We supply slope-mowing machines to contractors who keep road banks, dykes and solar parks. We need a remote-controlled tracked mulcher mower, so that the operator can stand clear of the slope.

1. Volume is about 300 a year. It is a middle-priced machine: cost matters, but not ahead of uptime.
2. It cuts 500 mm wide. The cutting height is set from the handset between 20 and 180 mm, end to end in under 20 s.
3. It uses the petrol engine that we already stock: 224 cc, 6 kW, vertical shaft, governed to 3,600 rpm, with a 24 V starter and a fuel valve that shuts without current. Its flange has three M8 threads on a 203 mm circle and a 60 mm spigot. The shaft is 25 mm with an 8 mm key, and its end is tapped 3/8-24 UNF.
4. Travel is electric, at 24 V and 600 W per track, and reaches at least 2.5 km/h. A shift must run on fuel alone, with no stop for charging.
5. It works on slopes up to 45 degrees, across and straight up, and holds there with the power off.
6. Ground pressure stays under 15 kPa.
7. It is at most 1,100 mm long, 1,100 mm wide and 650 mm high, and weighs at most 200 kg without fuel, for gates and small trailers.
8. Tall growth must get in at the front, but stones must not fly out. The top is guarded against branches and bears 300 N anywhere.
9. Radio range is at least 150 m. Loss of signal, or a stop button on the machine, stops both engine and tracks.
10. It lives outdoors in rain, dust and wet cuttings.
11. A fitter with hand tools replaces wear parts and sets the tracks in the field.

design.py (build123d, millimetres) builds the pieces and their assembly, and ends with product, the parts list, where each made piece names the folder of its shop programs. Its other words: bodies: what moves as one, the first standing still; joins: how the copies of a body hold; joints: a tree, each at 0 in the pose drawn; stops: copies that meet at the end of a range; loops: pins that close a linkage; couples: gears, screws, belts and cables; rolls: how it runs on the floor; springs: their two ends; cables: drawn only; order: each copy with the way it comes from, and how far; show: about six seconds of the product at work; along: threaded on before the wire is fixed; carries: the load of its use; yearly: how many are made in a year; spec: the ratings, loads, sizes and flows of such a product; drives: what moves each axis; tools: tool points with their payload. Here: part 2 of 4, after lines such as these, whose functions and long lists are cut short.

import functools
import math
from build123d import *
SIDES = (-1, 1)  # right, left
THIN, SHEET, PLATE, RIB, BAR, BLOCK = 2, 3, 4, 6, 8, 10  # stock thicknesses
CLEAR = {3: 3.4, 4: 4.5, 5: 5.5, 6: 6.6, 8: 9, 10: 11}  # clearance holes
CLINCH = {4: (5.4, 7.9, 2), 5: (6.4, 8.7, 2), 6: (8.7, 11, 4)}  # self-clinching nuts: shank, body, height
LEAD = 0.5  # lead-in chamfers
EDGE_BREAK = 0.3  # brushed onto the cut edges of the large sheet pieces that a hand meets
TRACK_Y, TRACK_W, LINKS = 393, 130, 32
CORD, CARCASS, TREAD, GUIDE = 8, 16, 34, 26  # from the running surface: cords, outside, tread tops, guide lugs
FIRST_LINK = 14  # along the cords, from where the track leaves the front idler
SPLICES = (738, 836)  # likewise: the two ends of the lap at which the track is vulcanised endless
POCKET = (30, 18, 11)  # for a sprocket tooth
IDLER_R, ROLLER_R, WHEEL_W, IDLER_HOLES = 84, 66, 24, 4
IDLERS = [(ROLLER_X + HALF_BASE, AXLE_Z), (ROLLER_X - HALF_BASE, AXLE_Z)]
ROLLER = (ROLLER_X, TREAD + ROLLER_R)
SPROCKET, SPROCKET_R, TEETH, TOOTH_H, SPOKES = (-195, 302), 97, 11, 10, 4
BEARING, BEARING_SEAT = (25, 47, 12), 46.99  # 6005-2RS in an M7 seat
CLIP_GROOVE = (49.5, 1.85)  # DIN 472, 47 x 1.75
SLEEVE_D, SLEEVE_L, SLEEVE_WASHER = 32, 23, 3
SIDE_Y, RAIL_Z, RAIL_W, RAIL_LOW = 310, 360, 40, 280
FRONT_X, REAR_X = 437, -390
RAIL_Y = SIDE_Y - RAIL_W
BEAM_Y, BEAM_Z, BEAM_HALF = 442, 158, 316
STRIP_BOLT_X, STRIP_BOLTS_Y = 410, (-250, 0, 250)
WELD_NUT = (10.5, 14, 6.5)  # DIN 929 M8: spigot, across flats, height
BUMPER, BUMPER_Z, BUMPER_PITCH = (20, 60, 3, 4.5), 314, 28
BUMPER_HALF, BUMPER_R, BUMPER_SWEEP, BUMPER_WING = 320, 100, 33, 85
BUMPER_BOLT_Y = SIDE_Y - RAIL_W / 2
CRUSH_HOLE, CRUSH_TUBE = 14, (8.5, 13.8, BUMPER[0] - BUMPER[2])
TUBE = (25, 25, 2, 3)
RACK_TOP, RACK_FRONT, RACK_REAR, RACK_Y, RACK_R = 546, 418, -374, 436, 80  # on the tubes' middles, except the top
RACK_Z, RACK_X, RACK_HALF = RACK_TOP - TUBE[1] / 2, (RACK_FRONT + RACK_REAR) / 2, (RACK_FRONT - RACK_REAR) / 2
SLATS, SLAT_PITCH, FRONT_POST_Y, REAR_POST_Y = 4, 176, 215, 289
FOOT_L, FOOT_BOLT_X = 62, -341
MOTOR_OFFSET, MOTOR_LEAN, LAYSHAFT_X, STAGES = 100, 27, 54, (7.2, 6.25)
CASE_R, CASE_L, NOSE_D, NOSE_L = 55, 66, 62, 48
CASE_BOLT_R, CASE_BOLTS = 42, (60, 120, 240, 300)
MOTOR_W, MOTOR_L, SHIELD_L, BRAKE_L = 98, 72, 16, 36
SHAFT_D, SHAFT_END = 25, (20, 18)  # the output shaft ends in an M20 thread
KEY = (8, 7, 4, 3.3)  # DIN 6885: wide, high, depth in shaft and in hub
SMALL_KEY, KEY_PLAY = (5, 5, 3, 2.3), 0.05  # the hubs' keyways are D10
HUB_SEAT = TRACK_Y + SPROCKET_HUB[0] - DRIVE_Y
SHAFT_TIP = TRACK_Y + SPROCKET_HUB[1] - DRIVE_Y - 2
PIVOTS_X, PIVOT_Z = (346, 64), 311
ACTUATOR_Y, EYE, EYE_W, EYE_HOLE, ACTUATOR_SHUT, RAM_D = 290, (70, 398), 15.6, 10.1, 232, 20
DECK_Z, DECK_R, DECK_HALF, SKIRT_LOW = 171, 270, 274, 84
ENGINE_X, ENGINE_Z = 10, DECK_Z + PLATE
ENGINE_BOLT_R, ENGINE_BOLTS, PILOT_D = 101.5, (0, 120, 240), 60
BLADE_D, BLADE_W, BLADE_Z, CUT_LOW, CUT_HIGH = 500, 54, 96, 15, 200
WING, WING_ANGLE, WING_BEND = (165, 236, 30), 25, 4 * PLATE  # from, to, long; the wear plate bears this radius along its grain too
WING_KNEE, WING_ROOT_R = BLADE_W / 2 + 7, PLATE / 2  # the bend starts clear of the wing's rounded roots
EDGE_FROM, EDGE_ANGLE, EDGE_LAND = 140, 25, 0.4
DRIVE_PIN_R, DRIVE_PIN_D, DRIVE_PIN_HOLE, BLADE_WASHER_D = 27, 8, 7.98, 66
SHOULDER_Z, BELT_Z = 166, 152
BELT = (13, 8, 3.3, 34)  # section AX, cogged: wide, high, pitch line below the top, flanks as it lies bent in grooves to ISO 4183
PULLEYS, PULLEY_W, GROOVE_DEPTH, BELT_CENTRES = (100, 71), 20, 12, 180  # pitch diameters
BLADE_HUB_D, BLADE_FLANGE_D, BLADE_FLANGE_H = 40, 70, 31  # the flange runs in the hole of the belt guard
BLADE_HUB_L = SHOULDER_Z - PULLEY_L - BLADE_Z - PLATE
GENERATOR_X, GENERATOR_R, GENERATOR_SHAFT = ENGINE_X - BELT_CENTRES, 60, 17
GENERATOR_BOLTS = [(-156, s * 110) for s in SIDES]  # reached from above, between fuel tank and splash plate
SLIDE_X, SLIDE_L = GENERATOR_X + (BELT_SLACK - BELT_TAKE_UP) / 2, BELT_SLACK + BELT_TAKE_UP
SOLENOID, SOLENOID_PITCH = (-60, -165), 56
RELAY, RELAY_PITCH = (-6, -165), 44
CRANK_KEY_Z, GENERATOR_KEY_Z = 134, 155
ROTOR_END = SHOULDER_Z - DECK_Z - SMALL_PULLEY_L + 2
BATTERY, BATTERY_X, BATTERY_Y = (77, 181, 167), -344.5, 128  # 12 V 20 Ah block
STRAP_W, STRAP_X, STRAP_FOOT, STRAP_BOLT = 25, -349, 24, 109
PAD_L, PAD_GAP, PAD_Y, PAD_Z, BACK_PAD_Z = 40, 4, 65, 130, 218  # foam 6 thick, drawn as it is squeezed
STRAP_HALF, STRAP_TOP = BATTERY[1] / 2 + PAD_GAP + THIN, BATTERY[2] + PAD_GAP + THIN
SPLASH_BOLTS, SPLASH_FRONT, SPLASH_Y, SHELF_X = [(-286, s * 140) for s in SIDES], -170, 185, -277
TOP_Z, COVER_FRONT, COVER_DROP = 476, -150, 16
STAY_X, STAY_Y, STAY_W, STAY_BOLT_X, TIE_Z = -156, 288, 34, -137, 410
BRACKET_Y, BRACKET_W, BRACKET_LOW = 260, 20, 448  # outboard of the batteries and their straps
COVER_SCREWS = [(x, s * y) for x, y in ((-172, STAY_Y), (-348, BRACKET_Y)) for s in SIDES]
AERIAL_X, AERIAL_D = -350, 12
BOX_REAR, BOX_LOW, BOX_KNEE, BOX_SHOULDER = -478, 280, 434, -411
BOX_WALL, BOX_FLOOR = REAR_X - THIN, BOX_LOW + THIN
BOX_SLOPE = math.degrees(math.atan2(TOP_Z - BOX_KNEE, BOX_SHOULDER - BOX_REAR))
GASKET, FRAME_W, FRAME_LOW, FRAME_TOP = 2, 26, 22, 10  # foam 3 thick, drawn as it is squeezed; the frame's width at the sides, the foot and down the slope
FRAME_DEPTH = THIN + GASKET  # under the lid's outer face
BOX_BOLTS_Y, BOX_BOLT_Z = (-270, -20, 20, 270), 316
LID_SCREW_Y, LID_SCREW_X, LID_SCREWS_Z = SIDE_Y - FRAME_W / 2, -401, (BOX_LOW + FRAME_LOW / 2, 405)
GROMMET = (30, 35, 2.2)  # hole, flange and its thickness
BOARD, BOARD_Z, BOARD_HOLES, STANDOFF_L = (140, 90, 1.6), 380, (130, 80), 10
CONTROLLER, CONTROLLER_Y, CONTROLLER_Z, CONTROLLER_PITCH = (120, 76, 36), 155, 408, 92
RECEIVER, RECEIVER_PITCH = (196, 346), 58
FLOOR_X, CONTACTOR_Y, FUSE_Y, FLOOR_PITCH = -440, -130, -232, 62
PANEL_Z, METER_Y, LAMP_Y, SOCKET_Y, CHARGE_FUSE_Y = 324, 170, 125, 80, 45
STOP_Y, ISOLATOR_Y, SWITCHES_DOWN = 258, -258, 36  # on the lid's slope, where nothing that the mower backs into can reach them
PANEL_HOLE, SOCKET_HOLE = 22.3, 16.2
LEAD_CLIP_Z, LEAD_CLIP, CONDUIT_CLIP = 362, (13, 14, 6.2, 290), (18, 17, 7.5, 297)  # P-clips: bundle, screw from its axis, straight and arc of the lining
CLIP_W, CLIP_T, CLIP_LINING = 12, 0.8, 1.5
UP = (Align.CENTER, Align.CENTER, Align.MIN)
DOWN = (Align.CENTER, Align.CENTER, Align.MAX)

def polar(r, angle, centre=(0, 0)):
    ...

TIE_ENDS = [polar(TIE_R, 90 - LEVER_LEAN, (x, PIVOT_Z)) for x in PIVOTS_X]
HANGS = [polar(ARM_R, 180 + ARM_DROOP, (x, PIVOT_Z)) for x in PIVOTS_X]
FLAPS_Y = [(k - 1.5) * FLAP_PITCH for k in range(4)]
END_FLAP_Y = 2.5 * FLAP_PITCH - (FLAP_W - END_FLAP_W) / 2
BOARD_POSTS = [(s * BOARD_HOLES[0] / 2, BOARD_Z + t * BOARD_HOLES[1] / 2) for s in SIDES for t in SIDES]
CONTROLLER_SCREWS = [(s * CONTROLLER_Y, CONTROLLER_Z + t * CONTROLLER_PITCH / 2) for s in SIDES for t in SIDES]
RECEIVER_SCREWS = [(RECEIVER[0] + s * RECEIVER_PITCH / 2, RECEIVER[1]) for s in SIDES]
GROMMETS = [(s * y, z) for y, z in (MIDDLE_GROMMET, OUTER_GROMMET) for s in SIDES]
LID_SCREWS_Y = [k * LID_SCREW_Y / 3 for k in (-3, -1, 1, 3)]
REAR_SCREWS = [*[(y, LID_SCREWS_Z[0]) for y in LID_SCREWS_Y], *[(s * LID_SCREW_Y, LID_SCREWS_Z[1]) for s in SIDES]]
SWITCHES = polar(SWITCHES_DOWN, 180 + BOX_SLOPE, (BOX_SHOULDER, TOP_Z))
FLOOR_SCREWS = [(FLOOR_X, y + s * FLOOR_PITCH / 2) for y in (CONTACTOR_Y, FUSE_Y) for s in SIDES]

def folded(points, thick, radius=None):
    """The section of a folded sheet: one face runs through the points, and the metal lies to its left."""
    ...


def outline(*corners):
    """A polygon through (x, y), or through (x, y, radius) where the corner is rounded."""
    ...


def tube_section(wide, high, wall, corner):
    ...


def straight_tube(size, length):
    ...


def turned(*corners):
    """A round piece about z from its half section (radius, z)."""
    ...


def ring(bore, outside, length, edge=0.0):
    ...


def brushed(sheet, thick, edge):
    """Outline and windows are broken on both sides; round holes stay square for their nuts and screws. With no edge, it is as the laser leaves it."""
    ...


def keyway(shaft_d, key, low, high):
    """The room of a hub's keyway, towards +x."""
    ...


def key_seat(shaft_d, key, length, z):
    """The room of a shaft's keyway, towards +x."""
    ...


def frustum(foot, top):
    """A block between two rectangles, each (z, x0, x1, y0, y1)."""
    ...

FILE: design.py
def make_blade_hub():
    """z = 0 on the face that the blade is clamped to; two pins drive the blade"""
    bore, hub, flange = SHAFT_D / 2, BLADE_HUB_D / 2, BLADE_FLANGE_D / 2
    with BuildPart() as carrier:
        add(turned((bore, 0), (flange - LEAD, 0), (flange, LEAD), (flange, BLADE_FLANGE_H - LEAD), (flange - LEAD, BLADE_FLANGE_H), (hub, BLADE_FLANGE_H, 2), (hub, BLADE_HUB_L - LEAD), (hub - LEAD, BLADE_HUB_L),
                   (bore + LEAD, BLADE_HUB_L), (bore, BLADE_HUB_L - LEAD)))
        add(keyway(SHAFT_D, KEY, 0, BLADE_HUB_L), mode=Mode.SUBTRACT)
        with Locations(*[(0, s * DRIVE_PIN_R, 0) for s in SIDES]):
            Hole(DRIVE_PIN_HOLE / 2)
    return carrier.part


def make_blade_washer():
    """Clamps the blade all round the hub's bore, and keeps the drive pins in"""
    return ring(CLEAR[10], BLADE_WASHER_D, RIB)


def blade_blank():
    """Along x, with a raised wing behind each tip"""
    half, (start, end, long) = BLADE_W / 2, WING
    with BuildPart() as blade:
        with BuildSketch():
            Rectangle(BLADE_D, BLADE_W)
            Circle(BLADE_D / 2, mode=Mode.INTERSECT)
            Circle(4.9, mode=Mode.SUBTRACT)
            with Locations(*[(s * DRIVE_PIN_R, 0) for s in SIDES]):
                Circle(DRIVE_PIN_D / 2 + 0.15, mode=Mode.SUBTRACT)
        extrude(amount=PLATE)
        with BuildPart(mode=Mode.PRIVATE) as wing:
            with BuildSketch(Plane.YZ.offset(start)):
                add(folded([(half - 1, 0), (WING_KNEE, 0), polar(long, WING_ANGLE, (WING_KNEE, 0))], PLATE, WING_BEND))
            extrude(amount=end - start)
        with PolarLocations(0, 2):
            add(wing.part)
        fillet([blade.edges().filter_by(Axis.Z).sort_by_distance((s * x, s * half, 0))[0] for s in SIDES for x in (start, end)], WING_ROOT_R)
    return blade.part


def make_blade():
    """It turns clockwise seen from above, with a ground edge ahead at each tip"""
    half, rise = BLADE_W / 2, (PLATE - EDGE_LAND) / math.tan(math.radians(EDGE_ANGLE))
    with BuildPart() as blade:
        add(blade_blank())
        with BuildPart(mode=Mode.PRIVATE) as bevel:
            with BuildSketch(Plane.YZ.offset(EDGE_FROM)):
                Polygon((-half, EDGE_LAND), (rise - half, PLATE), (-half, PLATE), align=None)
            extrude(amount=BLADE_D / 2)
        with PolarLocations(0, 2):
            add(bevel.part, mode=Mode.SUBTRACT)
    return blade.part


# Rack and bumper


def make_rack_hoop():
    """Half of the rack's rim, open towards -x; the halves are butt welded at the sides."""
    with BuildPart() as hoop:
        with BuildLine():
            FilletPolyline((0, -RACK_Y), (RACK_HALF, -RACK_Y), (RACK_HALF, RACK_Y), (0, RACK_Y), radius=RACK_R)
        with BuildSketch(Plane.YZ):
            with Locations((-RACK_Y, 0)):
                add(tube_section(*TUBE))
        sweep()
    return hoop.part


def make_rack_slat():
    return straight_tube(TUBE, 2 * RACK_HALF - TUBE[0])


def make_front_post():
    return straight_tube(TUBE, RACK_TOP - TUBE[1] - RAIL_Z)


def make_rear_post():
    return straight_tube(TUBE, RACK_TOP - TUBE[1] - RAIL_Z - PLATE)


def make_foot_strip(edge=EDGE_BREAK):
    """An angle over the crossmember, on which the front posts stand."""
    with BuildPart() as strip:
        with BuildSketch(Plane.XZ):
            add(folded([(FRONT_X, RAIL_Z - 17), (FRONT_X, RAIL_Z), (388, RAIL_Z)], SHEET))
        extrude(amount=RAIL_Y - 1, both=True)
        with Locations(*[(STRIP_BOLT_X, y, RAIL_Z) for y in STRIP_BOLTS_Y]):
            Hole(CLEAR[8] / 2, SHEET)
        with Locations(*[(RACK_FRONT - 3, s * FRONT_POST_Y, RAIL_Z) for s in SIDES]):
            Hole(2.5, SHEET)  # vents the posts
    return brushed(strip.part, SHEET, edge)


def make_rear_foot():
    """x = 0 under the post's middle."""
    with BuildPart() as foot:
        with BuildSketch():
            with Locations((-TUBE[0] / 2 - 2, 0)):
                RectangleRounded(FOOT_L, 34, 3, align=(Align.MIN, Align.CENTER))
            Circle(2.5, mode=Mode.SUBTRACT)  # vents the post
            with Locations((FOOT_BOLT_X - RACK_REAR, 0)):
                Circle(CLEAR[8] / 2, mode=Mode.SUBTRACT)
        extrude(amount=PLATE)
    return foot.part


BUMPER_KNEE = BUMPER_HALF + BUMPER_R * math.tan(math.radians(BUMPER_SWEEP / 2))
BUMPER_END = polar(BUMPER_KNEE - BUMPER_HALF + BUMPER_WING, 90 + BUMPER_SWEEP, (0, BUMPER_KNEE))


def make_bumper():
    with BuildPart() as bumper:
        with BuildLine() as path:
            FilletPolyline((BUMPER_END[0], -BUMPER_END[1]), (0, -BUMPER_KNEE), (0, BUMPER_KNEE), BUMPER_END, radius=BUMPER_R)
        with BuildSketch(Plane((*BUMPER_END, 0), x_dir=polar(1, BUMPER_SWEEP), z_dir=polar(1, BUMPER_SWEEP - 90))):
            add(tube_section(*BUMPER))
        sweep(path=Wire(list(reversed([e.reversed() for e in path.wire().order_edges()]))))
        with BuildSketch(Plane.YZ):
            with GridLocations(2 * BUMPER_BOLT_Y, BUMPER_PITCH, 2, 2):
                Circle(CLEAR[8] / 2)
        extrude(amount=BUMPER[0], both=True, mode=Mode.SUBTRACT)
        with BuildSketch(Plane.YZ):
            with GridLocations(2 * BUMPER_BOLT_Y, BUMPER_PITCH, 2, 2):
                Circle(CRUSH_HOLE / 2)
        extrude(amount=-BUMPER[0], mode=Mode.SUBTRACT)
    return bumper.part


def make_crush_tube():
    """Passes the bumper's rear wall, and carries the bolt's clamping force"""
    return ring(*CRUSH_TUBE, LEAD)


def make_bumper_cap():
    with BuildPart() as cap:
        with BuildSketch():
            RectangleRounded(BUMPER[0], BUMPER[1], BUMPER[3])
        extrude(amount=THIN)
    return cap.part


# Battery bay, cover and rear box


def make_battery_strap():
    """x = 0 and y = 0 in its middle, z = 0 on the tray"""
    leg, top = STRAP_HALF, STRAP_TOP
    with BuildPart() as strap:
        with BuildSketch(Plane.YZ):
            add(folded([(leg + STRAP_FOOT, THIN), (leg, THIN), (leg, top), (-leg, top), (-leg, THIN), (-leg - STRAP_FOOT, THIN)], THIN))
        extrude(amount=STRAP_W / 2, both=True)
        with Locations(*[(0, s * STRAP_BOLT, THIN) for s in SIDES]):
            Hole(CLEAR[6] / 2, THIN)
    return strap.part


def make_splash_plate():
    """Keeps grass off the motors; the generator rises through its notch."""
    rear = SPLASH_BOLTS[0][0] - 11
    with BuildPart() as plate:
        with BuildSketch():
            add(outline((rear, -SPLASH_Y, 6), (SPLASH_FRONT, -SPLASH_Y, 15), (SPLASH_FRONT, -68, 6), (SHELF_X, -68, 30), (SHELF_X, 68, 30), (SPLASH_FRONT, 68, 6), (SPLASH_FRONT, SPLASH_Y, 15), (rear, SPLASH_Y, 6)))
            with Locations(*SPLASH_BOLTS):
                Circle(CLINCH[6][0] / 2, mode=Mode.SUBTRACT)
        extrude(amount=THIN)
    return plate.part


def make_cover_stay():
    under = TOP_Z - THIN
    with BuildPart() as stay:
        with BuildSketch(Plane.XZ):
            add(folded([(STAY_BOLT_X + 12, RAIL_Z + SHEET), (STAY_X + SHEET, RAIL_Z + SHEET), (STAY_X + SHEET, under), (COVER_SCREWS[0][0] - 12, under)], SHEET))
        extrude(amount=STAY_W / 2, both=True)
        with Locations((STAY_BOLT_X, 0, RAIL_Z + SHEET)):
            Hole(CLEAR[6] / 2, SHEET)
        with Locations((COVER_SCREWS[0][0], 0, under)):
            Hole(CLINCH[5][0] / 2, SHEET)
    return stay.part


def make_motor_cover(edge=EDGE_BREAK):
    """Over motors and batteries, with flanges down at the front and the sides."""
    rear, side_from, low, corner = REAR_X + 1, -345, TOP_Z - COVER_DROP, 2 * THIN + 1
    with BuildPart() as cover:
        with BuildSketch(Plane.XZ):
            add(folded([(COVER_FRONT, low), (COVER_FRONT, TOP_Z), (rear, TOP_Z)], THIN))
        extrude(amount=SIDE_Y - corner, both=True)
        with BuildSketch(Plane.YZ.offset(side_from)):
            add(folded([(SIDE_Y, low), (SIDE_Y, TOP_Z), (-SIDE_Y, TOP_Z), (-SIDE_Y, low)], THIN))
        extrude(amount=COVER_FRONT - corner - side_from)
        with BuildSketch(Plane.XY.offset(TOP_Z)):
            with Locations(*[(RACK_REAR - 10, s * (REAR_POST_Y + 10)) for s in SIDES]):
                RectangleRounded(TUBE[0] + 24, TUBE[0] + 24, 3)  # round the rear posts
            with Locations(*COVER_SCREWS):
                Circle(CLEAR[5] / 2)
            with Locations((AERIAL_X, 0)):
                Circle(AERIAL_D / 2 + 0.15)
        extrude(amount=-THIN, mode=Mode.SUBTRACT)
    return brushed(cover.part, THIN, edge)


def make_box_body():
    """Front wall and floor of the rear box."""
    inside = FRAME_DEPTH + THIN
    with BuildPart() as body:
        with BuildSketch(Plane.XZ):
            add(folded([(BOX_REAR + inside, BOX_LOW), (REAR_X, BOX_LOW), (REAR_X, TOP_Z - inside)], THIN))
        extrude(amount=SIDE_Y - THIN, both=True)
        with BuildSketch(Plane.YZ.offset(BOX_WALL)):
            with Locations(*GROMMETS):
                Circle(GROMMET[0] / 2)
            with Locations(*[(y, BOX_BOLT_Z) for y in BOX_BOLTS_Y]):
                Circle(CLEAR[6] / 2)
            with Locations((LEAD_CLIP[1], LEAD_CLIP_Z)):
                Circle(CLINCH[5][0] / 2)
            with Locations(*BOARD_POSTS):
                Circle(2.1)
            with Locations(*CONTROLLER_SCREWS, *RECEIVER_SCREWS):
                Circle(CLINCH[4][0] / 2)
        extrude(amount=THIN, mode=Mode.SUBTRACT)
        with Locations(*[(x, y, BOX_FLOOR) for x, y in FLOOR_SCREWS]):
            Hole(CLINCH[4][0] / 2, THIN)
    return body.part


def make_cover_bracket():
    """Welded to the rear box"""
    under, screw = TOP_Z - THIN, COVER_SCREWS[2][0]
    with BuildPart() as bracket:
        with BuildSketch(Plane.XZ):
            add(folded([(screw + 10, under), (REAR_X, under), (REAR_X, BRACKET_LOW)], SHEET))
        extrude(amount=BRACKET_W / 2, both=True)
        with Locations((screw, 0, under)):
            Hole(CLINCH[5][0] / 2, SHEET)
    return bracket.part


def lid_line(depth):
    """Top, slope and rear of the box, so far under the lid's outer face."""
    shoulder, knee = (depth * math.tan(math.radians(turn / 2)) for turn in (BOX_SLOPE, 90 - BOX_SLOPE))
    return [(REAR_X, TOP_Z - depth), (BOX_SHOULDER + shoulder, TOP_Z - depth), (BOX_REAR + depth, BOX_KNEE - knee), (BOX_REAR + depth, BOX_LOW)]


def lid_layer(depth, thick, screw_hole, window):
    """Lid, gasket and frame lie on one another, with their bends about the same axes."""
    with BuildPart() as layer:
        with BuildSketch(Plane.XZ):
            add(folded(lid_line(depth), thick, FRAME_DEPTH + 2 * THIN - depth - thick))
        extrude(amount=SIDE_Y, both=True)
        with Locations(*[(LID_SCREW_X, y, TOP_Z) for y in LID_SCREWS_Y]):
            Hole(screw_hole / 2, 2 * FRAME_DEPTH)
        with Locations(*[Plane((BOX_REAR, y, z), z_dir=(-1, 0, 0)) for y, z in REAR_SCREWS]):
            Hole(screw_hole / 2, 2 * FRAME_DEPTH)
        if window:
            top, low = polar(FRAME_TOP, 180 + BOX_SLOPE, (BOX_SHOULDER, TOP_Z)), BOX_LOW + FRAME_LOW
            with BuildSketch(Plane.XZ):
                add(outline(top, (BOX_REAR, top[1]), (BOX_REAR, low), (top[0], low), polar(FRAME_W, BOX_SLOPE - 90, top)))
            extrude(amount=SIDE_Y - FRAME_W, both=True, mode=Mode.SUBTRACT)
    return layer.part


def make_box_end():
    """Its edge carries the frame; all seams of the box are welded tight."""
    front, shoulder, knee, foot = lid_line(FRAME_DEPTH + THIN)
    with BuildPart() as end:
        with BuildSketch(Plane.XZ):
            add(outline((REAR_X, BOX_LOW), front, (*shoulder, THIN), (*knee, THIN), foot))
        extrude(amount=THIN / 2, both=True)
    return end.part


def make_box_frame():
    """An unbroken face for the gasket, round the box's opening"""
    return lid_layer(FRAME_DEPTH, THIN, CLINCH[5][0], window=True)


def make_lid_gasket():
    return lid_layer(THIN, GASKET, CLEAR[5], window=True)


def on_slope(y):
    """Where a switch stands on the lid, with z pointing outwards."""
    out_x, out_z = polar(1, 90 + BOX_SLOPE)
    return Plane((SWITCHES[0], y, SWITCHES[1]), x_dir=(0, 1, 0), z_dir=(out_x, 0, out_z)).location


def make_box_lid(edge=EDGE_BREAK):
    """Top, slope and rear panel, with the holes of the controls"""
    with BuildPart() as lid:
        add(lid_layer(0, THIN, CLEAR[5], window=False))
        with Locations(on_slope(STOP_Y), on_slope(ISOLATOR_Y)):
            Hole(PANEL_HOLE / 2, THIN)
        with BuildSketch(Plane.YZ.offset(BOX_REAR)):
            with Locations((METER_Y, PANEL_Z), (LAMP_Y, PANEL_Z)):
                Circle(PANEL_HOLE / 2)
            with Locations((SOCKET_Y, PANEL_Z), (CHARGE_FUSE_Y, PANEL_Z)):
                Circle(SOCKET_HOLE / 2)
        extrude(amount=THIN, mode=Mode.SUBTRACT)
    return brushed(lid.part, THIN, edge)


def make_control_board():
    """Decodes the receiver, sets both controllers, and switches lift, starter, engine, contactor and each brake"""
    with BuildPart() as board:
        with BuildSketch():
            Rectangle(*BOARD[:2])
            with GridLocations(*BOARD_HOLES, 2, 2):
                Circle(1.6, mode=Mode.SUBTRACT)
        extrude(amount=BOARD[2])
    return board.part


# Bought: rubber track


def track_runs():
    """The way each straight run faces: front idler to sprocket, sprocket to rear idler, rear to front idler."""
    wheels = [(IDLERS[0], IDLER_R), (SPROCKET, SPROCKET_R), (IDLERS[1], IDLER_R)]
    pairs = list(zip(wheels, wheels[1:] + wheels[:1]))
    return wheels, [math.degrees(math.atan2(b[1] - a[1], b[0] - a[0]) - math.acos((ra - rb) / math.dist(a, b))) for (a, ra), (b, rb) in pairs]


@functools.cache
def track_line():
    """The line of the cords, from the top of the front idler backwards."""
    wheels, facing = track_runs()
    with BuildLine() as line:
        for k, (centre, radius) in enumerate(wheels):
            (ahead, ahead_r), turn = wheels[(k + 1) % 3], (facing[(k + 1) % 3] - facing[k]) % 360
            Line(polar(radius + CORD, facing[k], centre), polar(ahead_r + CORD, facing[k], ahead))
            CenterArc(ahead, ahead_r + CORD, facing[k], turn)
    return line.wire()


def track_frame(distance):
    """On the running surface: x along the track, z outwards."""
    share = distance / track_line().length % 1
    point, way = track_line().position_at(share), track_line().tangent_at(share)
    return Plane(point - Vector(way.Y, -way.X) * CORD, x_dir=way, z_dir=(way.Y, -way.X, 0))


def tooth_angle():
    """Where the first tooth that lies in a pocket of the track points."""
    pitch, run = track_line().length / LINKS, track_line().edges().filter_by(GeomType.LINE).sort_by(Axis.Y)[-1].length
    return track_runs()[1][0] + math.degrees((FIRST_LINK + pitch / 2 - run) % pitch / (SPROCKET_R + CORD))


def make_track():
    """In its loop about z: two rows of stepped tread blocks, a groove between them, and two rows of guide lugs."""
    pitch, edge, start = track_line().length / LINKS, TRACK_W / 2, track_frame(0)
    with BuildPart() as link:
        add(frustum((9, -17, 17, 30, edge - 0.5), (TREAD - 2, -5, 5, 32, edge - 10)))
        add(frustum((9, -23, 21, 9, 41), (TREAD, -12, 8, 20, 33)))
        add(frustum((5, -14, 14, 14, 33), (-GUIDE, -4, 4, 18, 27)))
        add(frustum((6, -19, 19, 34, edge - 1), (0.5, -16, 16, 36, edge - 5)))  # over the steel core
        mirror(about=Plane.XZ)
    with BuildPart() as seam:
        with BuildSketch(Plane.YZ):
            Polygon((36, -1), (edge - 1, 3), (edge - 1, 6), (36, 6), align=None)
            mirror(about=Plane.YZ)
        extrude(amount=1.5, both=True)
    with BuildPart() as track:
        with BuildSketch(Plane(start.origin, x_dir=start.y_dir, z_dir=start.x_dir)):
            Polygon((0, 0), (35, 0), (edge, 4), (edge, CARCASS - 2), (8, CARCASS), (2, CARCASS), (1.5, CARCASS - 2.5), (0, CARCASS - 2.5), align=None)
            mirror(about=Plane.YZ)
        sweep(path=track_line())
        with Locations(*[track_frame(FIRST_LINK + k * pitch) for k in range(LINKS)]):
            add(link.part)
        with Locations(*[track_frame(at) for at in SPLICES]):
            add(seam.part)
        with Locations(*[track_frame(FIRST_LINK + (k + 0.5) * pitch) for k in range(LINKS)]):
            Box(POCKET[0], POCKET[1], 2 * POCKET[2], mode=Mode.SUBTRACT)
    return track.part


# Bought: gearmotor. z = 0 on the face that is bolted to the side plate, z along the output
CAVITY = (-54, -18)
GEARS = (47.4, 6.6, 39.7, 6.3)  # pitch radii of the two helical stages; they are drawn without teeth
MOTOR_TAIL = -CASE_L - MOTOR_L
BRAKE_FACE = MOTOR_TAIL - SHIELD_L


def case_shape(radius):
    with BuildSketch() as shape:
        with Locations((MOTOR_OFFSET / 2, 0)):
            SlotCenterToCenter(MOTOR_OFFSET, 2 * radius)
    return shape.sketch


def make_reducer_case():
    with BuildPart() as case:
        extrude(case_shape(CASE_R), amount=CAVITY[0])
        fillet(case.edges().group_by(Axis.Z)[-1], 4)
        with BuildSketch(Plane.XY.offset(CAVITY[1])):
            add(case_shape(CASE_R - 7))
        extrude(amount=CAVITY[0], mode=Mode.SUBTRACT)
        with BuildSketch() as pockets:
            with Locations((MOTOR_OFFSET, 0)):
                Circle(CASE_R - 9)
                Circle(15, mode=Mode.SUBTRACT)
                with PolarLocations(0, 3):
                    Rectangle(2 * CASE_R, 5, mode=Mode.SUBTRACT)
            fillet(pockets.vertices(), 3)
        extrude(amount=-11, mode=Mode.SUBTRACT)  # leaves ribs round the pinion's boss
        add(turned((0, 0), (NOSE_D / 2, 0), (NOSE_D / 2, NOSE_L - 2), (NOSE_D / 2 - 2, NOSE_L), (0, NOSE_L)))
        add(turned((0, NOSE_L), (26, NOSE_L), (26, 25), (22, 25), (22, CAVITY[1]), (0, CAVITY[1])), mode=Mode.SUBTRACT)
        with Locations(*[polar(CASE_BOLT_R, a) for a in CASE_BOLTS]):
            Hole(4, 16)
        with Locations((LAYSHAFT_X, 0, CAVITY[1])):
            Cylinder(6.05, 5, align=UP, mode=Mode.SUBTRACT)
    return case.part


def make_reducer_cover():
    with BuildPart() as cover:
        with BuildSketch(Plane.XY.offset(CAVITY[0])):
            add(case_shape(CASE_R))
        extrude(amount=-CASE_L - CAVITY[0])
        fillet(cover.edges().group_by(Axis.Z)[0], 2)
        with Locations((0, 0, -CASE_L)):
            add(turned((0, 0), (32, 0), (31, -8, 3), (0, -8)))
            with Locations(*[polar(CASE_R - 7, a) for a in (70, 140, 220, 290)]):
                Cylinder(4, 4, align=DOWN)  # screw heads
        with Locations((0, 0, CAVITY[0])):
            Hole(26, 15)
            with Locations((LAYSHAFT_X, 0)):
                Hole(6.05, 8)
            with Locations((MOTOR_OFFSET, 0)):
                Hole(7.55)
    return cover.part


def make_output_bearing():
    return ring(SHAFT_D + 0.06, 52, 15, LEAD)  # 6205


def make_output_seal():
    return turned((16.2, 0), (18, 0), (18, 4), (23, 4), (23, 0), (26, 0), (26, 7), (16.2, 7), (16.2, 3), (15.7, 1.5))  # its lip presses on the shaft

def make_output_shaft():
    """With its gear; the collar at the seal is the sprocket's shoulder."""
    r, tip, stud, end = SHAFT_D / 2, SHAFT_TIP, SHAFT_END[0] / 2, SHAFT_TIP + SHAFT_END[1]
    with BuildPart() as shaft:
        add(turned((0, -68.5), (r, -68.5), (r, -53.8), (14, -53.8), (14, -36), (GEARS[0] - 0.2, -36), (GEARS[0] - 0.2, -20), (16, -20), (16, 24.8), (r, 24.8), (r, 40.2), (16, 40.2),
                   (16, HUB_SEAT), (r - 0.01, HUB_SEAT), (r - 0.01, tip - 1), (r - 1, tip), (stud, tip), (stud, end - 1.5), (stud - 1.5, end), (0, end)))
        add(key_seat(SHAFT_D, KEY, 32, HUB_SEAT + 19), mode=Mode.SUBTRACT)
    return shaft.part


def make_layshaft():
    return turned((0, -61.8), (6, -61.8), (6, -52), (GEARS[2] - 0.2, -52), (GEARS[2] - 0.2, -40), (GEARS[1] - 0.2, -40), (GEARS[1] - 0.2, -18.2), (6, -18.2), (6, -13.2), (0, -13.2))


def motor_shape():
    with BuildSketch() as shape:
        Rectangle(MOTOR_W, MOTOR_W)
        chamfer(shape.vertices(), 19)
        fillet(shape.vertices(), 6)
    return shape.sketch


def make_motor_housing():
    """Ribbed aluminium extrusion."""
    with BuildPart() as housing:
        with BuildSketch(Plane.XY.offset(-CASE_L)):
            add(motor_shape())
            with PolarLocations(MOTOR_W / 2, 4):
                with Locations((0, -22), (0, -9), (0, 22)):
                    RectangleRounded(7, 8, 2, mode=Mode.SUBTRACT)
            Circle(43, mode=Mode.SUBTRACT)
        extrude(amount=-MOTOR_L)
    return housing.part


def make_motor_stator():
    with BuildPart() as stator:
        with BuildSketch(Plane.XY.offset(-CASE_L - 10)):
            Circle(43)
            Circle(25, mode=Mode.SUBTRACT)
            with PolarLocations(33, 12):
                SlotOverall(13, 6, mode=Mode.SUBTRACT)
        extrude(amount=20 - MOTOR_L)
    return stator.part


def make_motor_rotor():
    """With the pinion at one end and the brake disc at the other."""
    drum, disc = (-CASE_L - 10, MOTOR_TAIL + 10), (BRAKE_FACE - 0.2, BRAKE_FACE - 6)
    return turned((0, -39), (GEARS[3] - 0.2, -39), (GEARS[3] - 0.2, -53.5), (7.5, -53.5), (7.5, -CASE_L - 0.2), (10, -CASE_L - 0.2), (10, drum[0]), (24.5, drum[0]), (24.5, drum[1]), (10, drum[1]), (10, MOTOR_TAIL - 7.8),
                  (7.5, MOTOR_TAIL - 7.8), (7.5, disc[0]), (30, disc[0]), (30, disc[1]), (5.5, disc[1]), (5.5, disc[1] - 12), (0, disc[1] - 12))


def make_motor_shield():
    """Rear end shield, with the room of the Hall sensors."""
    with BuildPart() as shield:
        with BuildSketch(Plane.XY.offset(MOTOR_TAIL)):
            add(motor_shape())
        extrude(amount=-SHIELD_L)
        fillet(shield.edges().group_by(Axis.Z)[0], 3)
        with Locations((0, 0, MOTOR_TAIL)):
            CounterBoreHole(7.55, 42, 8)
    return shield.part


def make_hall_board():
    with BuildPart() as board:
        with Locations((0, 0, MOTOR_TAIL - 8)):
            add(ring(40, 76, 1.6))
            with PolarLocations(27, 3, angular_range=90):
                Box(3, 4, 7, align=UP)
    return board.part


def make_motor_brake():
    """Spring-applied, 5 N m: coil body and armature under a dust sleeve."""
    return turned((40, BRAKE_FACE), (43.5, BRAKE_FACE), (43.5, BRAKE_FACE - BRAKE_L, 3), (0, BRAKE_FACE - BRAKE_L), (0, BRAKE_FACE - 22), (14, BRAKE_FACE - 22), (14, BRAKE_FACE - 6.2), (40, BRAKE_FACE - 6.2))


# Bought: linear actuator. The rear eye is the origin, the rod points along +x, the motor lies above it
MOTOR_UP, GEARBOX, TUBE_W, CAP_L = 38, (16, 38), 34, 9
CAP_X = ACTUATOR_SHUT - 13 - CAP_L


def make_actuator_housing():
    with BuildPart() as housing:
        with BuildSketch(Plane.YZ.offset(GEARBOX[0])):
            add(outline((-21, -21, 5), (21, -21, 5), (21, MOTOR_UP + 21, 20), (-21, MOTOR_UP + 21, 20)))
        extrude(amount=GEARBOX[1] - GEARBOX[0])
        fillet(housing.edges().group_by(Axis.X)[0], 3)
        with BuildSketch(Plane.YZ.offset(GEARBOX[1])):
            RectangleRounded(TUBE_W + 4, TUBE_W + 4, 4)
        extrude(amount=9)
        with BuildSketch(Plane.YZ.offset(GEARBOX[1])):
            RectangleRounded(TUBE_W, TUBE_W, 4)
            with PolarLocations(TUBE_W / 2 + 0.5, 4):
                with GridLocations(0, 17, 1, 2):
                    Circle(2.5, mode=Mode.SUBTRACT)  # flutes beside the screw channels
        extrude(amount=CAP_X - GEARBOX[1])
        with BuildSketch(Plane.YZ.offset(GEARBOX[1])):
            Circle(RAM_D / 2 + 0.1)
        extrude(amount=CAP_X, mode=Mode.SUBTRACT)
        with BuildSketch(Plane.XZ):
            add(outline((-10, -10, 9), (GEARBOX[0], -10), (GEARBOX[0], 10), (-10, 10, 9)))
            Circle(EYE_HOLE / 2, mode=Mode.SUBTRACT)
        extrude(amount=EYE_W / 2, both=True)
    return housing.part


def make_actuator_motor():
    """Along z, from the gearbox."""
    with BuildPart() as motor:
        add(turned((0, 0), (19, 0), (19, 5), (18.4, 5.5), (19, 6), (19, 62), (19.8, 62), (19.8, 70, 2), (6, 70), (6, 73, 1.5), (0, 73)))
        with Locations((0, 0, 70)):
            with PolarLocations(13, 2):
                add(turned((0, 0), (2.8, 0), (2.8, 1.8, 1), (0, 1.8)))  # heads of the tie screws
    return motor.part


def make_actuator_cap():
    with BuildPart() as cap:
        with BuildSketch(Plane.YZ.offset(CAP_X)):
            RectangleRounded(TUBE_W + 3, TUBE_W + 3, 5)
            with PolarLocations(TUBE_W / 2 + 9, 4):
                Circle(10, mode=Mode.SUBTRACT)
            Circle(RAM_D / 2 + 0.1, mode=Mode.SUBTRACT)
        extrude(amount=CAP_L - 2.5)
        with BuildSketch(Plane.YZ.offset(CAP_X)):
            with GridLocations(TUBE_W - 7, TUBE_W - 7, 2, 2):
                Circle(3.5)  # screw heads
        extrude(amount=CAP_L)
    return cap.part


def make_actuator_rod():
    """Its eye is the origin."""
    with BuildPart() as rod:
        with BuildSketch(Plane.YZ.offset(11)):
            Circle(RAM_D / 2)
        extrude(amount=GEARBOX[1] - ACTUATOR_SHUT - 10)
        chamfer(rod.edges().sort_by(Axis.X)[-1], 1.5)
        with Locations(Plane.XZ):
            Hole(EYE_HOLE / 2)
    return rod.part


# Bought: engine. z = 0 on its flange, the crankshaft on z, the cylinder forward
SHROUD_LOW, SHROUD_TOP, SHROUD_NOSE, SHROUD_R, NOSE_X = 165, 213, 191, 112, 258
CRANK_END = BLADE_Z + 8 - ENGINE_Z
FILLER, STARTER, PLUG, GRIP, FUEL_VALVE = (0, 132, 45), (31, -118, 48), (222, 42, 72), (0, SHROUD_R, 180), (185, 85, 85)


def make_engine_block():
    with BuildPart() as block:
        add(turned((0, -6), (PILOT_D / 2, -6), (PILOT_D / 2, 0), (84, 0), (88, 45), (91, 45), (91, 53), (86, 53), (82, 140, 12), (30, 140), (30, 150), (0, 150)))
        with BuildSketch():
            with Locations(*[Rot(0, 0, a) for a in ENGINE_BOLTS]):
                with Locations((ENGINE_BOLT_R - 14, 0)):
                    SlotCenterToCenter(28, 26)
        extrude(amount=22)
        with BuildSketch(Plane.XY.offset(FILLER[2])):
            SlotCenterPoint((0, FILLER[1] - 26), FILLER[:2], 26)
        extrude(amount=-23)  # neck of the oil filler
        with BuildSketch(Plane.YZ.offset(60)):
            with Locations((-20, 95)):
                RectangleRounded(84, 84, 24)
        extrude(amount=175)  # cylinder and head
        for x in range(100, 226, 9):
            with BuildSketch(Plane.YZ.offset(x)):
                with Locations((-20, 95)):
                    RectangleRounded(124, 112, 22)
            extrude(amount=3)  # fins
        add(frustum((SHROUD_LOW, 180, 200, -30, -10), (135, 180, 200, -30, -10)))
        with BuildSketch(Plane.XY.offset(135)):
            with PolarLocations(0, 2, start_angle=75):
                with Locations((88, 0)):
                    Rectangle(48, 16)
        extrude(amount=SHROUD_LOW - 135)  # brackets of the shroud
        with BuildSketch(Plane.XZ):
            with Locations((200, 105)):
                Circle(15)
        extrude(amount=108)  # exhaust port
        with BuildSketch(Plane.XZ):
            with Locations((185, 105)):
                RectangleRounded(44, 40, 8)
        extrude(amount=-110)  # carburettor
        add(turned((0, 14), (74, 14), (74, 128, 8), (0, 128)), mode=Mode.SUBTRACT)
        Hole(15.05)
        with Locations(*[(*polar(ENGINE_BOLT_R, a), 0) for a in ENGINE_BOLTS]):
            Cylinder(4, 22, align=UP, mode=Mode.SUBTRACT)
    return block.part


def make_crankshaft():
    """With flywheel and fan; the lower end is 25 mm, keyed, tapped 3/8-24 UNF"""
    r, shoulder = SHAFT_D / 2 - 0.01, SHOULDER_Z - ENGINE_Z
    with BuildPart() as crank:
        add(turned((0, CRANK_END), (r - 1, CRANK_END), (r, CRANK_END + 1), (r, shoulder), (15, shoulder), (15, 14.2), (22, 14.2), (22, 62), (55, 62), (55, 80), (16, 80), (16, 108), (55, 108), (55, 127.8), (15, 127.8),
                   (15, 164), (82, 164), (82, 182), (20, 182), (20, 198), (0, 198)))
        with Locations((0, 0, 182)):
            with PolarLocations(64, 16):
                Box(34, 2.5, 14, align=UP)
        with Locations((0, 0, CRANK_END)):
            Cylinder(9.525 / 2, 36, align=UP, mode=Mode.SUBTRACT)
        add(key_seat(SHAFT_D, KEY, 50, CRANK_KEY_Z - ENGINE_Z), mode=Mode.SUBTRACT)
    return crank.part


def shroud_body(wall):
    with BuildPart() as body:
        with BuildSketch(Plane.XY.offset(SHROUD_LOW)) as plan:
            Circle(SHROUD_R - wall)
            add(outline((0, wall - 106), (NOSE_X - wall, wall - 102, 34 - wall), (NOSE_X - wall, 50 - wall, 34 - wall), (0, 56 - wall)))
            fillet(plan.vertices().filter_by(lambda v: 1 < v.X < SHROUD_R), 30 + wall)
        extrude(amount=SHROUD_TOP - SHROUD_LOW)
        with BuildSketch(Plane.XZ):
            add(outline((-2 * SHROUD_R, 0), (NOSE_X + 30, 0), (NOSE_X + 30, SHROUD_NOSE - 4 - wall), (130, SHROUD_TOP - wall, 500), (-2 * SHROUD_R, SHROUD_TOP - wall)))
        extrude(amount=2 * SHROUD_R, both=True, mode=Mode.INTERSECT)
        fillet(body.edges().filter_by(lambda e: min(v.Z for v in e.vertices()) > SHROUD_LOW + 1 and (e.geom_type != GeomType.LINE or abs((e % 0).Y) < 0.99 or e.center().X > NOSE_X - 5)), 9 - wall)
    return body.part


def make_engine_shroud():
    with BuildPart() as shroud:
        add(shroud_body(0))
        for y, far in ((-58, 228), (-8, 232)):
            with BuildPart():
                for x, z, wide, high in ((106, SHROUD_TOP - 1.5, 16, 1), (150, SHROUD_TOP - 5, 17, 6), (far - 15, SHROUD_NOSE + 5.5, 13, 7), (far, SHROUD_NOSE + 3, 5, 1)):
                    with BuildSketch(Plane.YZ.offset(x)):
                        with Locations((y, z)):
                            Ellipse(wide, high)
                loft()  # a swage along the top
        add(shroud_body(2.5), mode=Mode.SUBTRACT)
        Hole(78)
    return shroud.part


def make_recoil_cover():
    """The fan's grille, over the recoil starter; z = 0 on the shroud."""
    with BuildPart() as cover:
        add(turned((98, 0), (98, 3), (93, 3), (84, 21, 3), (72, 22), (58, 33, 10), (0, 34), (0, 10), (50, 10), (54, 29), (70, 19), (82, 18), (90, 1), (90, 0)))
        with PolarLocations(90, 32):
            with Locations((0, 0, 8), (0, 0, 15)):
                Box(30, 13, 5.5, mode=Mode.SUBTRACT)
        with PolarLocations(69, 32):
            Box(18, 6, 80, mode=Mode.SUBTRACT)
        with PolarLocations(0, 4, start_angle=-45):
            add(frustum((0, 86, 104, -11, 11), (3, 86, 104, -11, 11)))
            add(frustum((3, 86, 93.5, -11, 11), (21, 78, 85, -9, 9)))
            with Locations((98, 0, 3)):
                Cylinder(4.5, 5, align=UP)  # cap nuts
    return cover.part


def make_air_cleaner():
    with BuildPart() as cleaner:
        with BuildSketch(Plane.XY.offset(150)):
            with Locations((172, 112)):
                RectangleRounded(140, 108, 30)
        extrude(amount=52, taper=4)
        fillet(cleaner.edges().group_by(Axis.Z)[-1], 16)
        with BuildSketch(Plane.XY.offset(146)):
            with Locations((172, 112)):
                RectangleRounded(148, 116, 34)
        extrude(amount=8)  # the seam between lid and base
        with BuildSketch(Plane.XY.offset(125)):
            with Locations((180, 104)):
                RectangleRounded(90, 70, 20)
        extrude(amount=21)
    return cleaner.part


def make_silencer():
    with BuildPart() as silencer:
        with Locations((184, -143, 105)):
            Box(140, 70, 92)
        fillet(silencer.edges(), 20)
        with Locations(Plane.YZ.offset(250).shift_origin((250, -143, 90))):
            add(ring(18, 22, 16))  # outlet
    return silencer.part


def make_fuel_tank():
    """A crescent round the back of the crankcase, with its cap on the left"""
    with BuildPart() as tank:
        with BuildSketch(Plane.XY.offset(118)) as plan:
            add(outline((-146, -110, 40), (-20, -150), (-20, 185), (-130, 185, 40), (-146, 60, 60)))
            Circle(86, mode=Mode.SUBTRACT)
            with Locations((-40, 0)):
                Rectangle(100, 400, align=(Align.MIN, Align.CENTER), mode=Mode.SUBTRACT)
            fillet(plan.vertices().filter_by_position(Axis.X, -41, -39), 14)
        extrude(amount=SHROUD_LOW - 118)
        fillet(tank.edges().group_by(Axis.Z)[0] + tank.edges().group_by(Axis.Z)[-1], 8)
        with Locations((-82, 146, SHROUD_LOW)):
            add(turned((0, 0), (20, 0), (20, 14), (28, 14), (28, 32, 4), (0, 32)))
    return tank.part


def make_rocker_cover():
    with BuildPart() as cover:
        with BuildSketch(Plane.YZ.offset(235)):
            with Locations((-20, 95)):
                RectangleRounded(96, 90, 18)
        extrude(amount=28, taper=10)
        fillet(cover.edges().group_by(Axis.X)[-1], 6)
    return cover.part


def make_fuel_valve():
    """Under the carburettor's bowl; it shuts the main jet unless it has current"""
    return turned((0, 0), (7, 0), (7, -10), (10, -10), (10, -40, 2), (0, -40))


def make_plug_cap():
    """Spark plug and its cap, along z from the head."""
    return turned((0, 0), (9, 0), (9, 10), (6, 10), (6, 22), (10, 22), (8, 56, 4), (0, 56))


def make_starter_motor():
    with BuildPart() as starter:
        add(turned((0, 0), (30, 0, 4), (30, 80), (26, 80), (24, SHROUD_LOW - STARTER[2]), (0, SHROUD_LOW - STARTER[2])))
        with Locations(Plane.XZ.shift_origin((0, 0, 20)).offset(28)):
            Cylinder(3, 14, align=UP)  # terminal
    return starter.part


def make_oil_filler():
    return turned((0, 0), (10, 0), (10, 104), (17, 104), (17, 120, 3), (0, 120))


def make_starter_grip():
    with BuildPart() as grip:
        with BuildSketch(Plane.XY.offset(12)):
            SlotOverall(70, 18)
        extrude(amount=14)
        fillet(grip.edges(), 4)
        Cylinder(7, 14, align=UP)
    return grip.part


# Bought: generator, z = 0 on the deck


def make_generator_body():
    with BuildPart() as body:
        add(turned((11.05, -3), (17, -3), (17, 0), (GENERATOR_R, 0), (GENERATOR_R, 16), (55, 18), (55, 44), (57, 44), (57, 68), (55, 68), (55, 96, 8), (38, 98), (36, 110, 3), (0, 110), (0, 100), (8.55, 100), (8.55, 90), (42, 90), (42, 16), (11.05, 16)))
        with PolarLocations(50, 16):
            with Locations((0, 0, 31), (0, 0, 79)):
                Box(20, 8, 16, mode=Mode.SUBTRACT)  # vents
        with BuildSketch():
            with Locations((GENERATOR_BOLTS[1][0] - SLIDE_X, 0)):
                RectangleRounded(SLIDE_L + 24, 2 * GENERATOR_BOLTS[1][1] + 24, 10)
                with Locations(*[(0, y) for x, y in GENERATOR_BOLTS]):
                    SlotCenterToCenter(SLIDE_L, CLEAR[8], mode=Mode.SUBTRACT)
            Circle(42, mode=Mode.SUBTRACT)
        extrude(amount=BAR)  # slotted foot
        with Locations((-20, 0, 110)):
            Cylinder(3, 8, align=UP)  # B+ stud
    return body.part


def make_generator_rotor():
    r, shoulder, end = GENERATOR_SHAFT / 2 - 0.01, SHOULDER_Z - DECK_Z, ROTOR_END
    with BuildPart() as rotor:
        add(turned((0, end), (r - LEAD, end), (r, end + LEAD), (r, shoulder), (11, shoulder), (11, 16.2), (16, 16.2), (16, 30), (41, 30), (41, 80), (14, 80), (14, 89.8), (8.5, 89.8), (8.5, 99), (0, 99)))
        with Locations((0, 0, end)):
            Cylinder(4, 20, align=UP, mode=Mode.SUBTRACT)
        add(key_seat(GENERATOR_SHAFT, SMALL_KEY, 16, GENERATOR_KEY_Z - DECK_Z), mode=Mode.SUBTRACT)
    return rotor.part


def make_v_belt():
    """About the crankshaft, with the generator at -x."""
    big, small = (d / 2 for d in PULLEYS)
    facing = 90 + math.degrees(math.asin((big - small) / BELT_CENTRES))
    top, low = BELT[0] / 2 - 0.02, BELT[0] / 2 - 0.02 - BELT[1] * math.tan(math.radians(BELT[3] / 2))
    with BuildPart() as belt:
        with BuildLine():
            Line(polar(big, facing), polar(small, facing, (-BELT_CENTRES, 0)))
            CenterArc((-BELT_CENTRES, 0), small, facing, 360 - 2 * facing)
            Line(polar(small, -facing, (-BELT_CENTRES, 0)), polar(big, -facing))
            CenterArc((0, 0), big, -facing, 2 * facing)
        with BuildSketch(Plane(polar(big, facing), x_dir=polar(1, facing), z_dir=polar(1, facing + 90))):
            Polygon((BELT[2], -top), (BELT[2], top), (BELT[2] - BELT[1], low), (BELT[2] - BELT[1], -low), align=None)
        sweep()
    return belt.part


# Bought: electrics, each with z = 0 on the face that carries it


def with_ears(pitch, wide, screw):
    """A foot 2 thick with two screw holes along x."""
    with BuildPart() as foot:
        with BuildSketch():
            SlotCenterToCenter(pitch, wide)
            with GridLocations(pitch, 0, 2, 1):
                Circle(CLEAR[screw] / 2, mode=Mode.SUBTRACT)
        extrude(amount=THIN)
    return foot.part


def make_battery():
    with BuildPart() as battery:
        Box(*BATTERY, align=UP)
        fillet(battery.edges().filter_by(Axis.Z), 4)
        with Locations(*[(24, s * 76, BATTERY[2]) for s in SIDES]):
            Box(22, 30, 24, mode=Mode.SUBTRACT)
            with Locations((0, 0, -12)):
                Cylinder(6, 10, align=UP)  # M5 terminals in their recesses
    return battery.part


def make_controller():
    """Supply at the -x end; motor, Hall sensors and signals at the +x end."""
    with BuildPart() as case:
        Box(*CONTROLLER, align=UP)
        fillet(case.edges().filter_by(Axis.X), 3)
        with Locations((0, 0, CONTROLLER[2])):
            with GridLocations(0, 8, 1, 8):
                Box(CONTROLLER[0] - 10, 4, 10, mode=Mode.SUBTRACT)  # fins
        add(with_ears(CONTROLLER_PITCH, 14, 4), rotation=(0, 0, 90))
    return case.part


def make_receiver():
    with BuildPart() as receiver:
        Box(44, 26, 14, align=UP)
        fillet(receiver.edges().group_by(Axis.Z)[-1], 2)
        add(with_ears(RECEIVER_PITCH, 12, 4))
    return receiver.part


def switch_can(diameter, height, pitch, screw):
    """A coil in a can, with two studs on top."""
    with BuildPart() as can:
        add(turned((0, 0), (diameter / 2, 0), (diameter / 2, height - 14), (diameter / 2 + 1, height - 14), (diameter / 2 + 1, height, 3), (0, height)))
        with Locations((0, 0, height)):
            with GridLocations(diameter / 2 + 2, 0, 2, 1):
                Cylinder(3, 10, align=UP)
        add(with_ears(pitch, 16, screw))
    return can.part


def make_contactor():
    return switch_can(42, 48, FLOOR_PITCH, 4)


def make_starter_solenoid():
    return switch_can(34, 46, SOLENOID_PITCH, 6)


def make_ignition_relay():
    with BuildPart() as relay:
        Box(28, 28, 30, align=UP)
        fillet(relay.edges().group_by(Axis.Z)[-1], 2)
        add(with_ears(RELAY_PITCH, 12, 4))
    return relay.part


def make_fuse_holder():
    with BuildPart() as holder:
        Box(48, 24, 22, align=UP)
        fillet(holder.edges().group_by(Axis.Z)[-1], 3)
        with Locations((0, 0, 22)):
            with GridLocations(30, 0, 2, 1):
                Cylinder(3, 10, align=UP)
        add(with_ears(FLOOR_PITCH, 14, 4))
    return holder.part


def make_aerial():
    return turned((0, -14), (AERIAL_D / 2, -14), (AERIAL_D / 2, 0), (21, 0), (19, 24, 6), (0, 26))


def panel_nut(thread, outside, height):
    """Lies behind a panel whose front is z = 0."""
    with BuildPart() as nut:
        with BuildSketch(Plane.XY.offset(-THIN)):
            RegularPolygon(outside / 2, 8)
            Circle(thread / 2, mode=Mode.SUBTRACT)
        extrude(amount=-height)
    return nut.part


def make_stop_button_body():
    return turned((0, -13), (11, -13), (11, 0), (14.75, 0), (14.75, 11, 1), (9.1, 11), (9.1, 3), (0, 3))


def make_stop_button_head():
    return turned((0, 8), (9, 8), (9, 20), (20, 20, 1.5), (20, 39, 9), (0, 39))


def make_stop_button_contacts():
    with BuildPart() as contacts:
        with Locations((0, 0, -13)):
            Box(29.5, 29.5, 6, align=DOWN)
            with GridLocations(10, 0, 2, 1):
                Box(9.7, 38, 34, align=DOWN)
    return contacts.part


def make_isolator():
    """Two poles, for battery and generator. Fitted from behind; its key comes out."""
    with BuildPart() as body:
        add(turned((0, -32), (22, -32, 3), (22, -THIN), (11, -THIN), (11, 16), (0, 16)))
        with Locations((0, 0, -32)):
            with GridLocations(24, 18, 2, 2):
                Cylinder(3, 12, align=DOWN)
        with Locations((0, 0, 16)):
            Box(20, 6, 18, align=UP)
    return body.part


def make_voltmeter():
    with BuildPart() as meter:
        add(turned((0, -40), (11, -40), (11, 0), (14.5, 0), (14.5, 10, 2), (0, 10)))
        with Locations((0, 0, 10)):
            Box(19, 10, 1.5, mode=Mode.SUBTRACT)  # the display
    return meter.part


def make_signal_lamp():
    return turned((0, -42), (11, -42), (11, 0), (14.5, 0), (14.5, 3), (13.5, 3), (13.5, 12, 3.5), (0, 12))


def make_charge_fuse():
    """Its cap unscrews from outside."""
    return turned((0, -34), (7, -34), (7, -12), (8, -12), (8, 0), (10, 0), (10, 3), (8, 3), (8, 12, 2), (0, 12))


def make_charge_socket():
    """Its contacts are live, so they are sleeves sunk in the insert."""
    with BuildPart() as socket:
        add(turned((0, -14), (8, -14), (8, -THIN - 2.5), (9.5, -THIN - 2.5), (9.5, -THIN), (8, -THIN), (8, 9.5), (6.6, 9.5), (6.6, 7), (0, 7)))
        with Locations((0, 0, 7)):
            with PolarLocations(3.8, 3):
                Hole(1.1, 10)
    return socket.part


# Standard parts
PITCH = {3: 0.5, 4: 0.7, 5: 0.8, 6: 1, 8: 1.25, 10: 1.5, 20: 2.5}


def hexagon(across_flats, height):
    with BuildPart() as head:
        with BuildSketch():
            RegularPolygon(across_flats / 2, 6, major_radius=False)
        extrude(amount=height)
        Cone(0.475 * across_flats + 1.732 * height, 0.475 * across_flats, height, align=UP, mode=Mode.INTERSECT)
    return head.part


def shank(d, length):
    return turned((0, 0), (d / 2, 0), (d / 2, 0.6 - length), (d / 2 - 0.6, -length), (0, -length))


def make_hex_bolt(d, length, across_flats, height):
    with BuildPart() as bolt:
        add(hexagon(across_flats, height))
        add(shank(d, length))
    return bolt.part


def make_flange_bolt(d, length):
    across_flats, height, flange = {6: (10, 6.6, 14.2), 8: (13, 8.1, 18)}[d]
    with BuildPart() as bolt:
        add(make_hex_bolt(d, length, across_flats, height))
        add(turned((0, 0), (flange / 2, 0), (flange / 2, 1.2), (across_flats / 2 - 0.1, 2.2), (0, 2.2)))
    return bolt.part


def socket_head(head, key, depth):
    with BuildPart() as screw:
        add(head)
        with BuildSketch(Plane.XY.offset(head.bounding_box().max.Z)):
            RegularPolygon(key / 2, 6, major_radius=False)
        extrude(amount=-depth, mode=Mode.SUBTRACT)
    return screw.part


def make_cap_screw(d, length):
    head, key = {3: (5.5, 2.5), 4: (7, 3), 10: (16, 8)}[d]
    tip = 0.1 * d
    return socket_head(turned((0, d), (head / 2 - tip, d), (head / 2, d - tip), (head / 2, 0), (d / 2, 0), (d / 2, tip - length), (d / 2 - tip, -length), (0, -length)), key, d / 2)


def make_button_screw(length):
    return socket_head(turned((0, 2.75), (2, 2.75), (3.8, 1.9, 3), (4.75, 0.4), (4.75, 0), (2.5, 0), (2.5, 0.6 - length), (1.9, -length), (0, -length)), 3, 1.6)


def make_shoulder_screw(d, length):
    """ISO 7379 with an M8 thread; z = 0 at the shoulder."""
    r = d / 2 - 0.02
    return socket_head(turned((0, length + 7), (7.4, length + 7), (8, length + 6.4), (8, length), (r, length), (r, 0), (3.1, 0), (3.1, -2.8), (4, -2.8), (4, -12.3), (3.3, -13), (0, -13)), 5, 4.2)


def make_nut(d, across_flats, height, collar=0.0):
    with BuildPart() as nut:
        add(hexagon(across_flats, height))
        if collar:
            Cylinder(0.45 * across_flats, height + collar, align=UP)
        Hole(d / 2)
    return nut.part


def make_weld_nut():
    spigot, across_flats, height = WELD_NUT
    with BuildPart() as nut:
        add(hexagon(across_flats, height))
        Cylinder(spigot / 2 - 0.1, 0.9, align=DOWN)
        Hole(4)
    return nut.part


def make_clinch_nut(d):
    shank_d, body, height = CLINCH[d]
    return turned((d / 2, -0.9), (shank_d / 2, -0.9), (shank_d / 2, 0), (body / 2, 0), (body / 2, height), (d / 2, height))


def make_flanged_bush(bore, outside, length, flange, thick):
    return turned((bore / 2, thick), (flange / 2, thick), (flange / 2, 0), (outside / 2, 0), (outside / 2, thick - length + 0.4), (outside / 2 - 0.4, thick - length), (bore / 2, thick - length))


def make_key(key, length):
    with BuildPart() as piece:
        with BuildSketch():
            SlotOverall(length, key[0])
        extrude(amount=key[1])
    return piece.part


def make_circlip():
    with BuildPart() as clip:
        with BuildSketch():
            Circle(CLIP_GROOVE[0] / 2)
            with Locations((0, -0.9)):
                Circle(21.2, mode=Mode.SUBTRACT)
            with Locations(*[(s * 6.2, -21) for s in SIDES]):
                Circle(2.8)
                Circle(1.25, mode=Mode.SUBTRACT)
            Rectangle(7.3, 30, align=(Align.CENTER, Align.MAX), mode=Mode.SUBTRACT)
        extrude(amount=1.75)
    return clip.part


def make_split_pin(rod):
    """Through the middle of a rod that lies along y; its legs are opened below."""
    r = rod / 2
    with BuildPart() as pin:
        with BuildSketch(Plane.XZ):
            with Locations((0, r + 2)):
                Circle(1.9)
            Polygon((-0.65, r + 1), (-0.65, -r - 0.6), (-6, -r - 5), (-5.5, -r - 5.6), (0, -r - 1.2), (7, -r - 7), (7.5, -r - 6.4), (0.65, -r - 0.6), (0.65, r + 1), align=None)
            with Locations((0, r + 2)):
                Circle(1, mode=Mode.SUBTRACT)
        extrude(amount=0.65, both=True)
    return pin.part


def make_grease_nipple():
    with BuildPart() as nipple:
        add(hexagon(7, 3))
        add(turned((0, -5.5), (2.4, -5.5), (3, -4.9), (3, 3), (2.45, 4.4), (2.45, 5.8), (3.25, 6.8), (3.25, 7.9), (1.6, 10.5), (0, 10.5)))
    return nipple.part


def make_grommet(ways):
    """Closed, with a tight way for each lead; x points outwards and y down."""
    hole, flange, lip = GROMMET
    with BuildPart() as grommet:
        add(turned((0, lip), (flange / 2, lip, 1), (flange / 2, 0), (hole / 2, 0), (hole / 2, -THIN), (flange / 2, -THIN), (flange / 2, -THIN - lip, 1), (0, -THIN - lip)))
        for d, out, up in ways.values():
            with Locations((out, -up)):
                Hole(d / 2)
    return grommet.part


def make_clip_band(bundle, screw, run, arc):
    """A P-clip on z = 0: the bundle runs along y, and the screw is at +x."""
    loop, bend, end = bundle / 2 + CLIP_LINING + CLIP_T / 2, 1.9, screw + 6
    axis, upper = loop + CLIP_T / 2, 1.5 * CLIP_T + 0.2
    fall = math.degrees(math.asin((axis - upper - bend) / (loop + bend)))
    knee = polar(loop + bend, fall)[0]
    with BuildPart() as band:
        with BuildLine(Plane.XZ) as path:
            Line((end, CLIP_T / 2), (0, CLIP_T / 2))
            CenterArc((0, axis), loop, -90, -270 - fall)
            CenterArc((knee, upper + bend), bend, 180 - fall, 90 + fall)
            Line((knee, upper), (end, upper))
        with BuildSketch(Plane((end, 0, CLIP_T / 2), x_dir=(0, 1, 0), z_dir=(-1, 0, 0))):
            Rectangle(CLIP_W, CLIP_T)
        sweep(path=path.line)
        with Locations((screw, 0)):
            Cylinder(2.65, 10, mode=Mode.SUBTRACT)
        fillet(band.edges().filter_by(Axis.Z).group_by(Axis.X)[-1], 0.4 * CLIP_W)
    return band.part


def make_clip_lining(bundle, screw, run, arc):
    with BuildPart() as lining:
        with BuildSketch(Plane.YZ) as channel:
            with Locations((0, CLIP_LINING / 2)):
                Rectangle(CLIP_W + 2.4, 2 * CLIP_T + CLIP_LINING)
            with Locations((0, CLIP_T / 2)):
                Rectangle(CLIP_W + 0.1, CLIP_T + 0.1, mode=Mode.SUBTRACT)
            with Locations((0, -0.5)):
                Rectangle(CLIP_W - 4, 1.2, mode=Mode.SUBTRACT)
        extrude(amount=run)
        revolve(channel.sketch, axis=Axis((0, 0, bundle / 2 + CLIP_LINING + CLIP_T), (0, 1, 0)), revolution_arc=arc)
        split(bisect_by=Plane.XY)
    return lining.part


def cable_tie(side, *bundle):
    """Round a cover stay and the corners of a bundle; x = 0 on the stay's rear face, y = 0 in its middle, and the corners' y count inwards."""
    corners = [(SHEET, -STAY_W / 2), (0, -STAY_W / 2), *bundle, (SHEET, STAY_W / 2)]
    inside = outline(*[(c[0], -side * c[1], *c[2:]) for c in corners])
    with BuildPart() as tie:
        with BuildSketch():
            add(inside)
            offset(amount=1.3)
            add(inside, mode=Mode.SUBTRACT)
        extrude(amount=2.4, both=True)
        with Locations((SHEET, side * 10, 0)):
            Box(5.6, 8, 7.9, align=(Align.MIN, Align.CENTER, Align.CENTER))  # its head
    return tie.part


def make_conduit_tie():
    return cable_tie(-1, (-27, 20, 8), (-27, 44.5, 10), (-5, 44.5, 10))


def make_lead_tie():
    return cable_tie(1, (-24, 20, 3), (-24, 25, 3), (-13, 25, 3))


def make_battery_pad():
    with BuildPart() as pad:
        Box(STRAP_W, PAD_L, PAD_GAP, align=UP)
    return pad.part


def make_standoff():
    return ring(3, 4.2, STANDOFF_L)


def make_dowel():
    return turned((0, 0), (3.2, 0), (4, 0.8), (4, 15.2), (3.2, 16), (0, 16))


def make_bearing_outer_ring():
    """The balls and both seals are drawn as part of it"""
    outer, wide = BEARING[1] / 2, BEARING[2]
    return turned((16.2, 0), (outer - 0.3, 0), (outer, 0.3), (outer, wide - 0.3), (outer - 0.3, wide), (16.2, wide))


# Places
X, Y, Z = Vector(1, 0, 0), Vector(0, 1, 0), Vector(0, 0, 1)
FLIP = Rot(180, 0, 0)


def facing(point, way, x_way=None):
    return Plane(point, x_dir=x_way or (Y if abs(Vector(way).X) > 0.9 else X), z_dir=way).location


def outward(side, y, at, x_way=X):
    """On one side of the machine, y from its middle, at (x, z), with z pointing outwards."""
    return facing((at[0], side * y, at[1]), Y * side, x_way)


def upright(side, y, at, lean=0):
    return Pos(at[0], side * y, at[1]) * Rot(0, lean, 0)


def on_wall(y, z, x=BOX_WALL, x_way=Y):
    """In the rear box, with z pointing backwards."""
    return facing((x, y, z), -X, x_way)


def key_at(shaft_d, key, z):
    return facing((shaft_d / 2 - key[2], 0, z), X, Z)


END_AXLES = [(s, at) for s in SIDES for at in IDLERS]
AXLES = END_AXLES + [(s, ROLLER) for s in SIDES]
CRANKS = [(s, (x, PIVOT_Z)) for x in PIVOTS_X for s in SIDES]
LUGS = [(s, at) for at in HANGS for s in SIDES]
TIES = [(s, at) for s in SIDES for at in TIE_ENDS]
SLEEVE_Y = BEAM_Y + SLEEVE_WASHER
FLAP_PLACES = [*FLAPS_Y, -END_FLAP_Y, END_FLAP_Y]
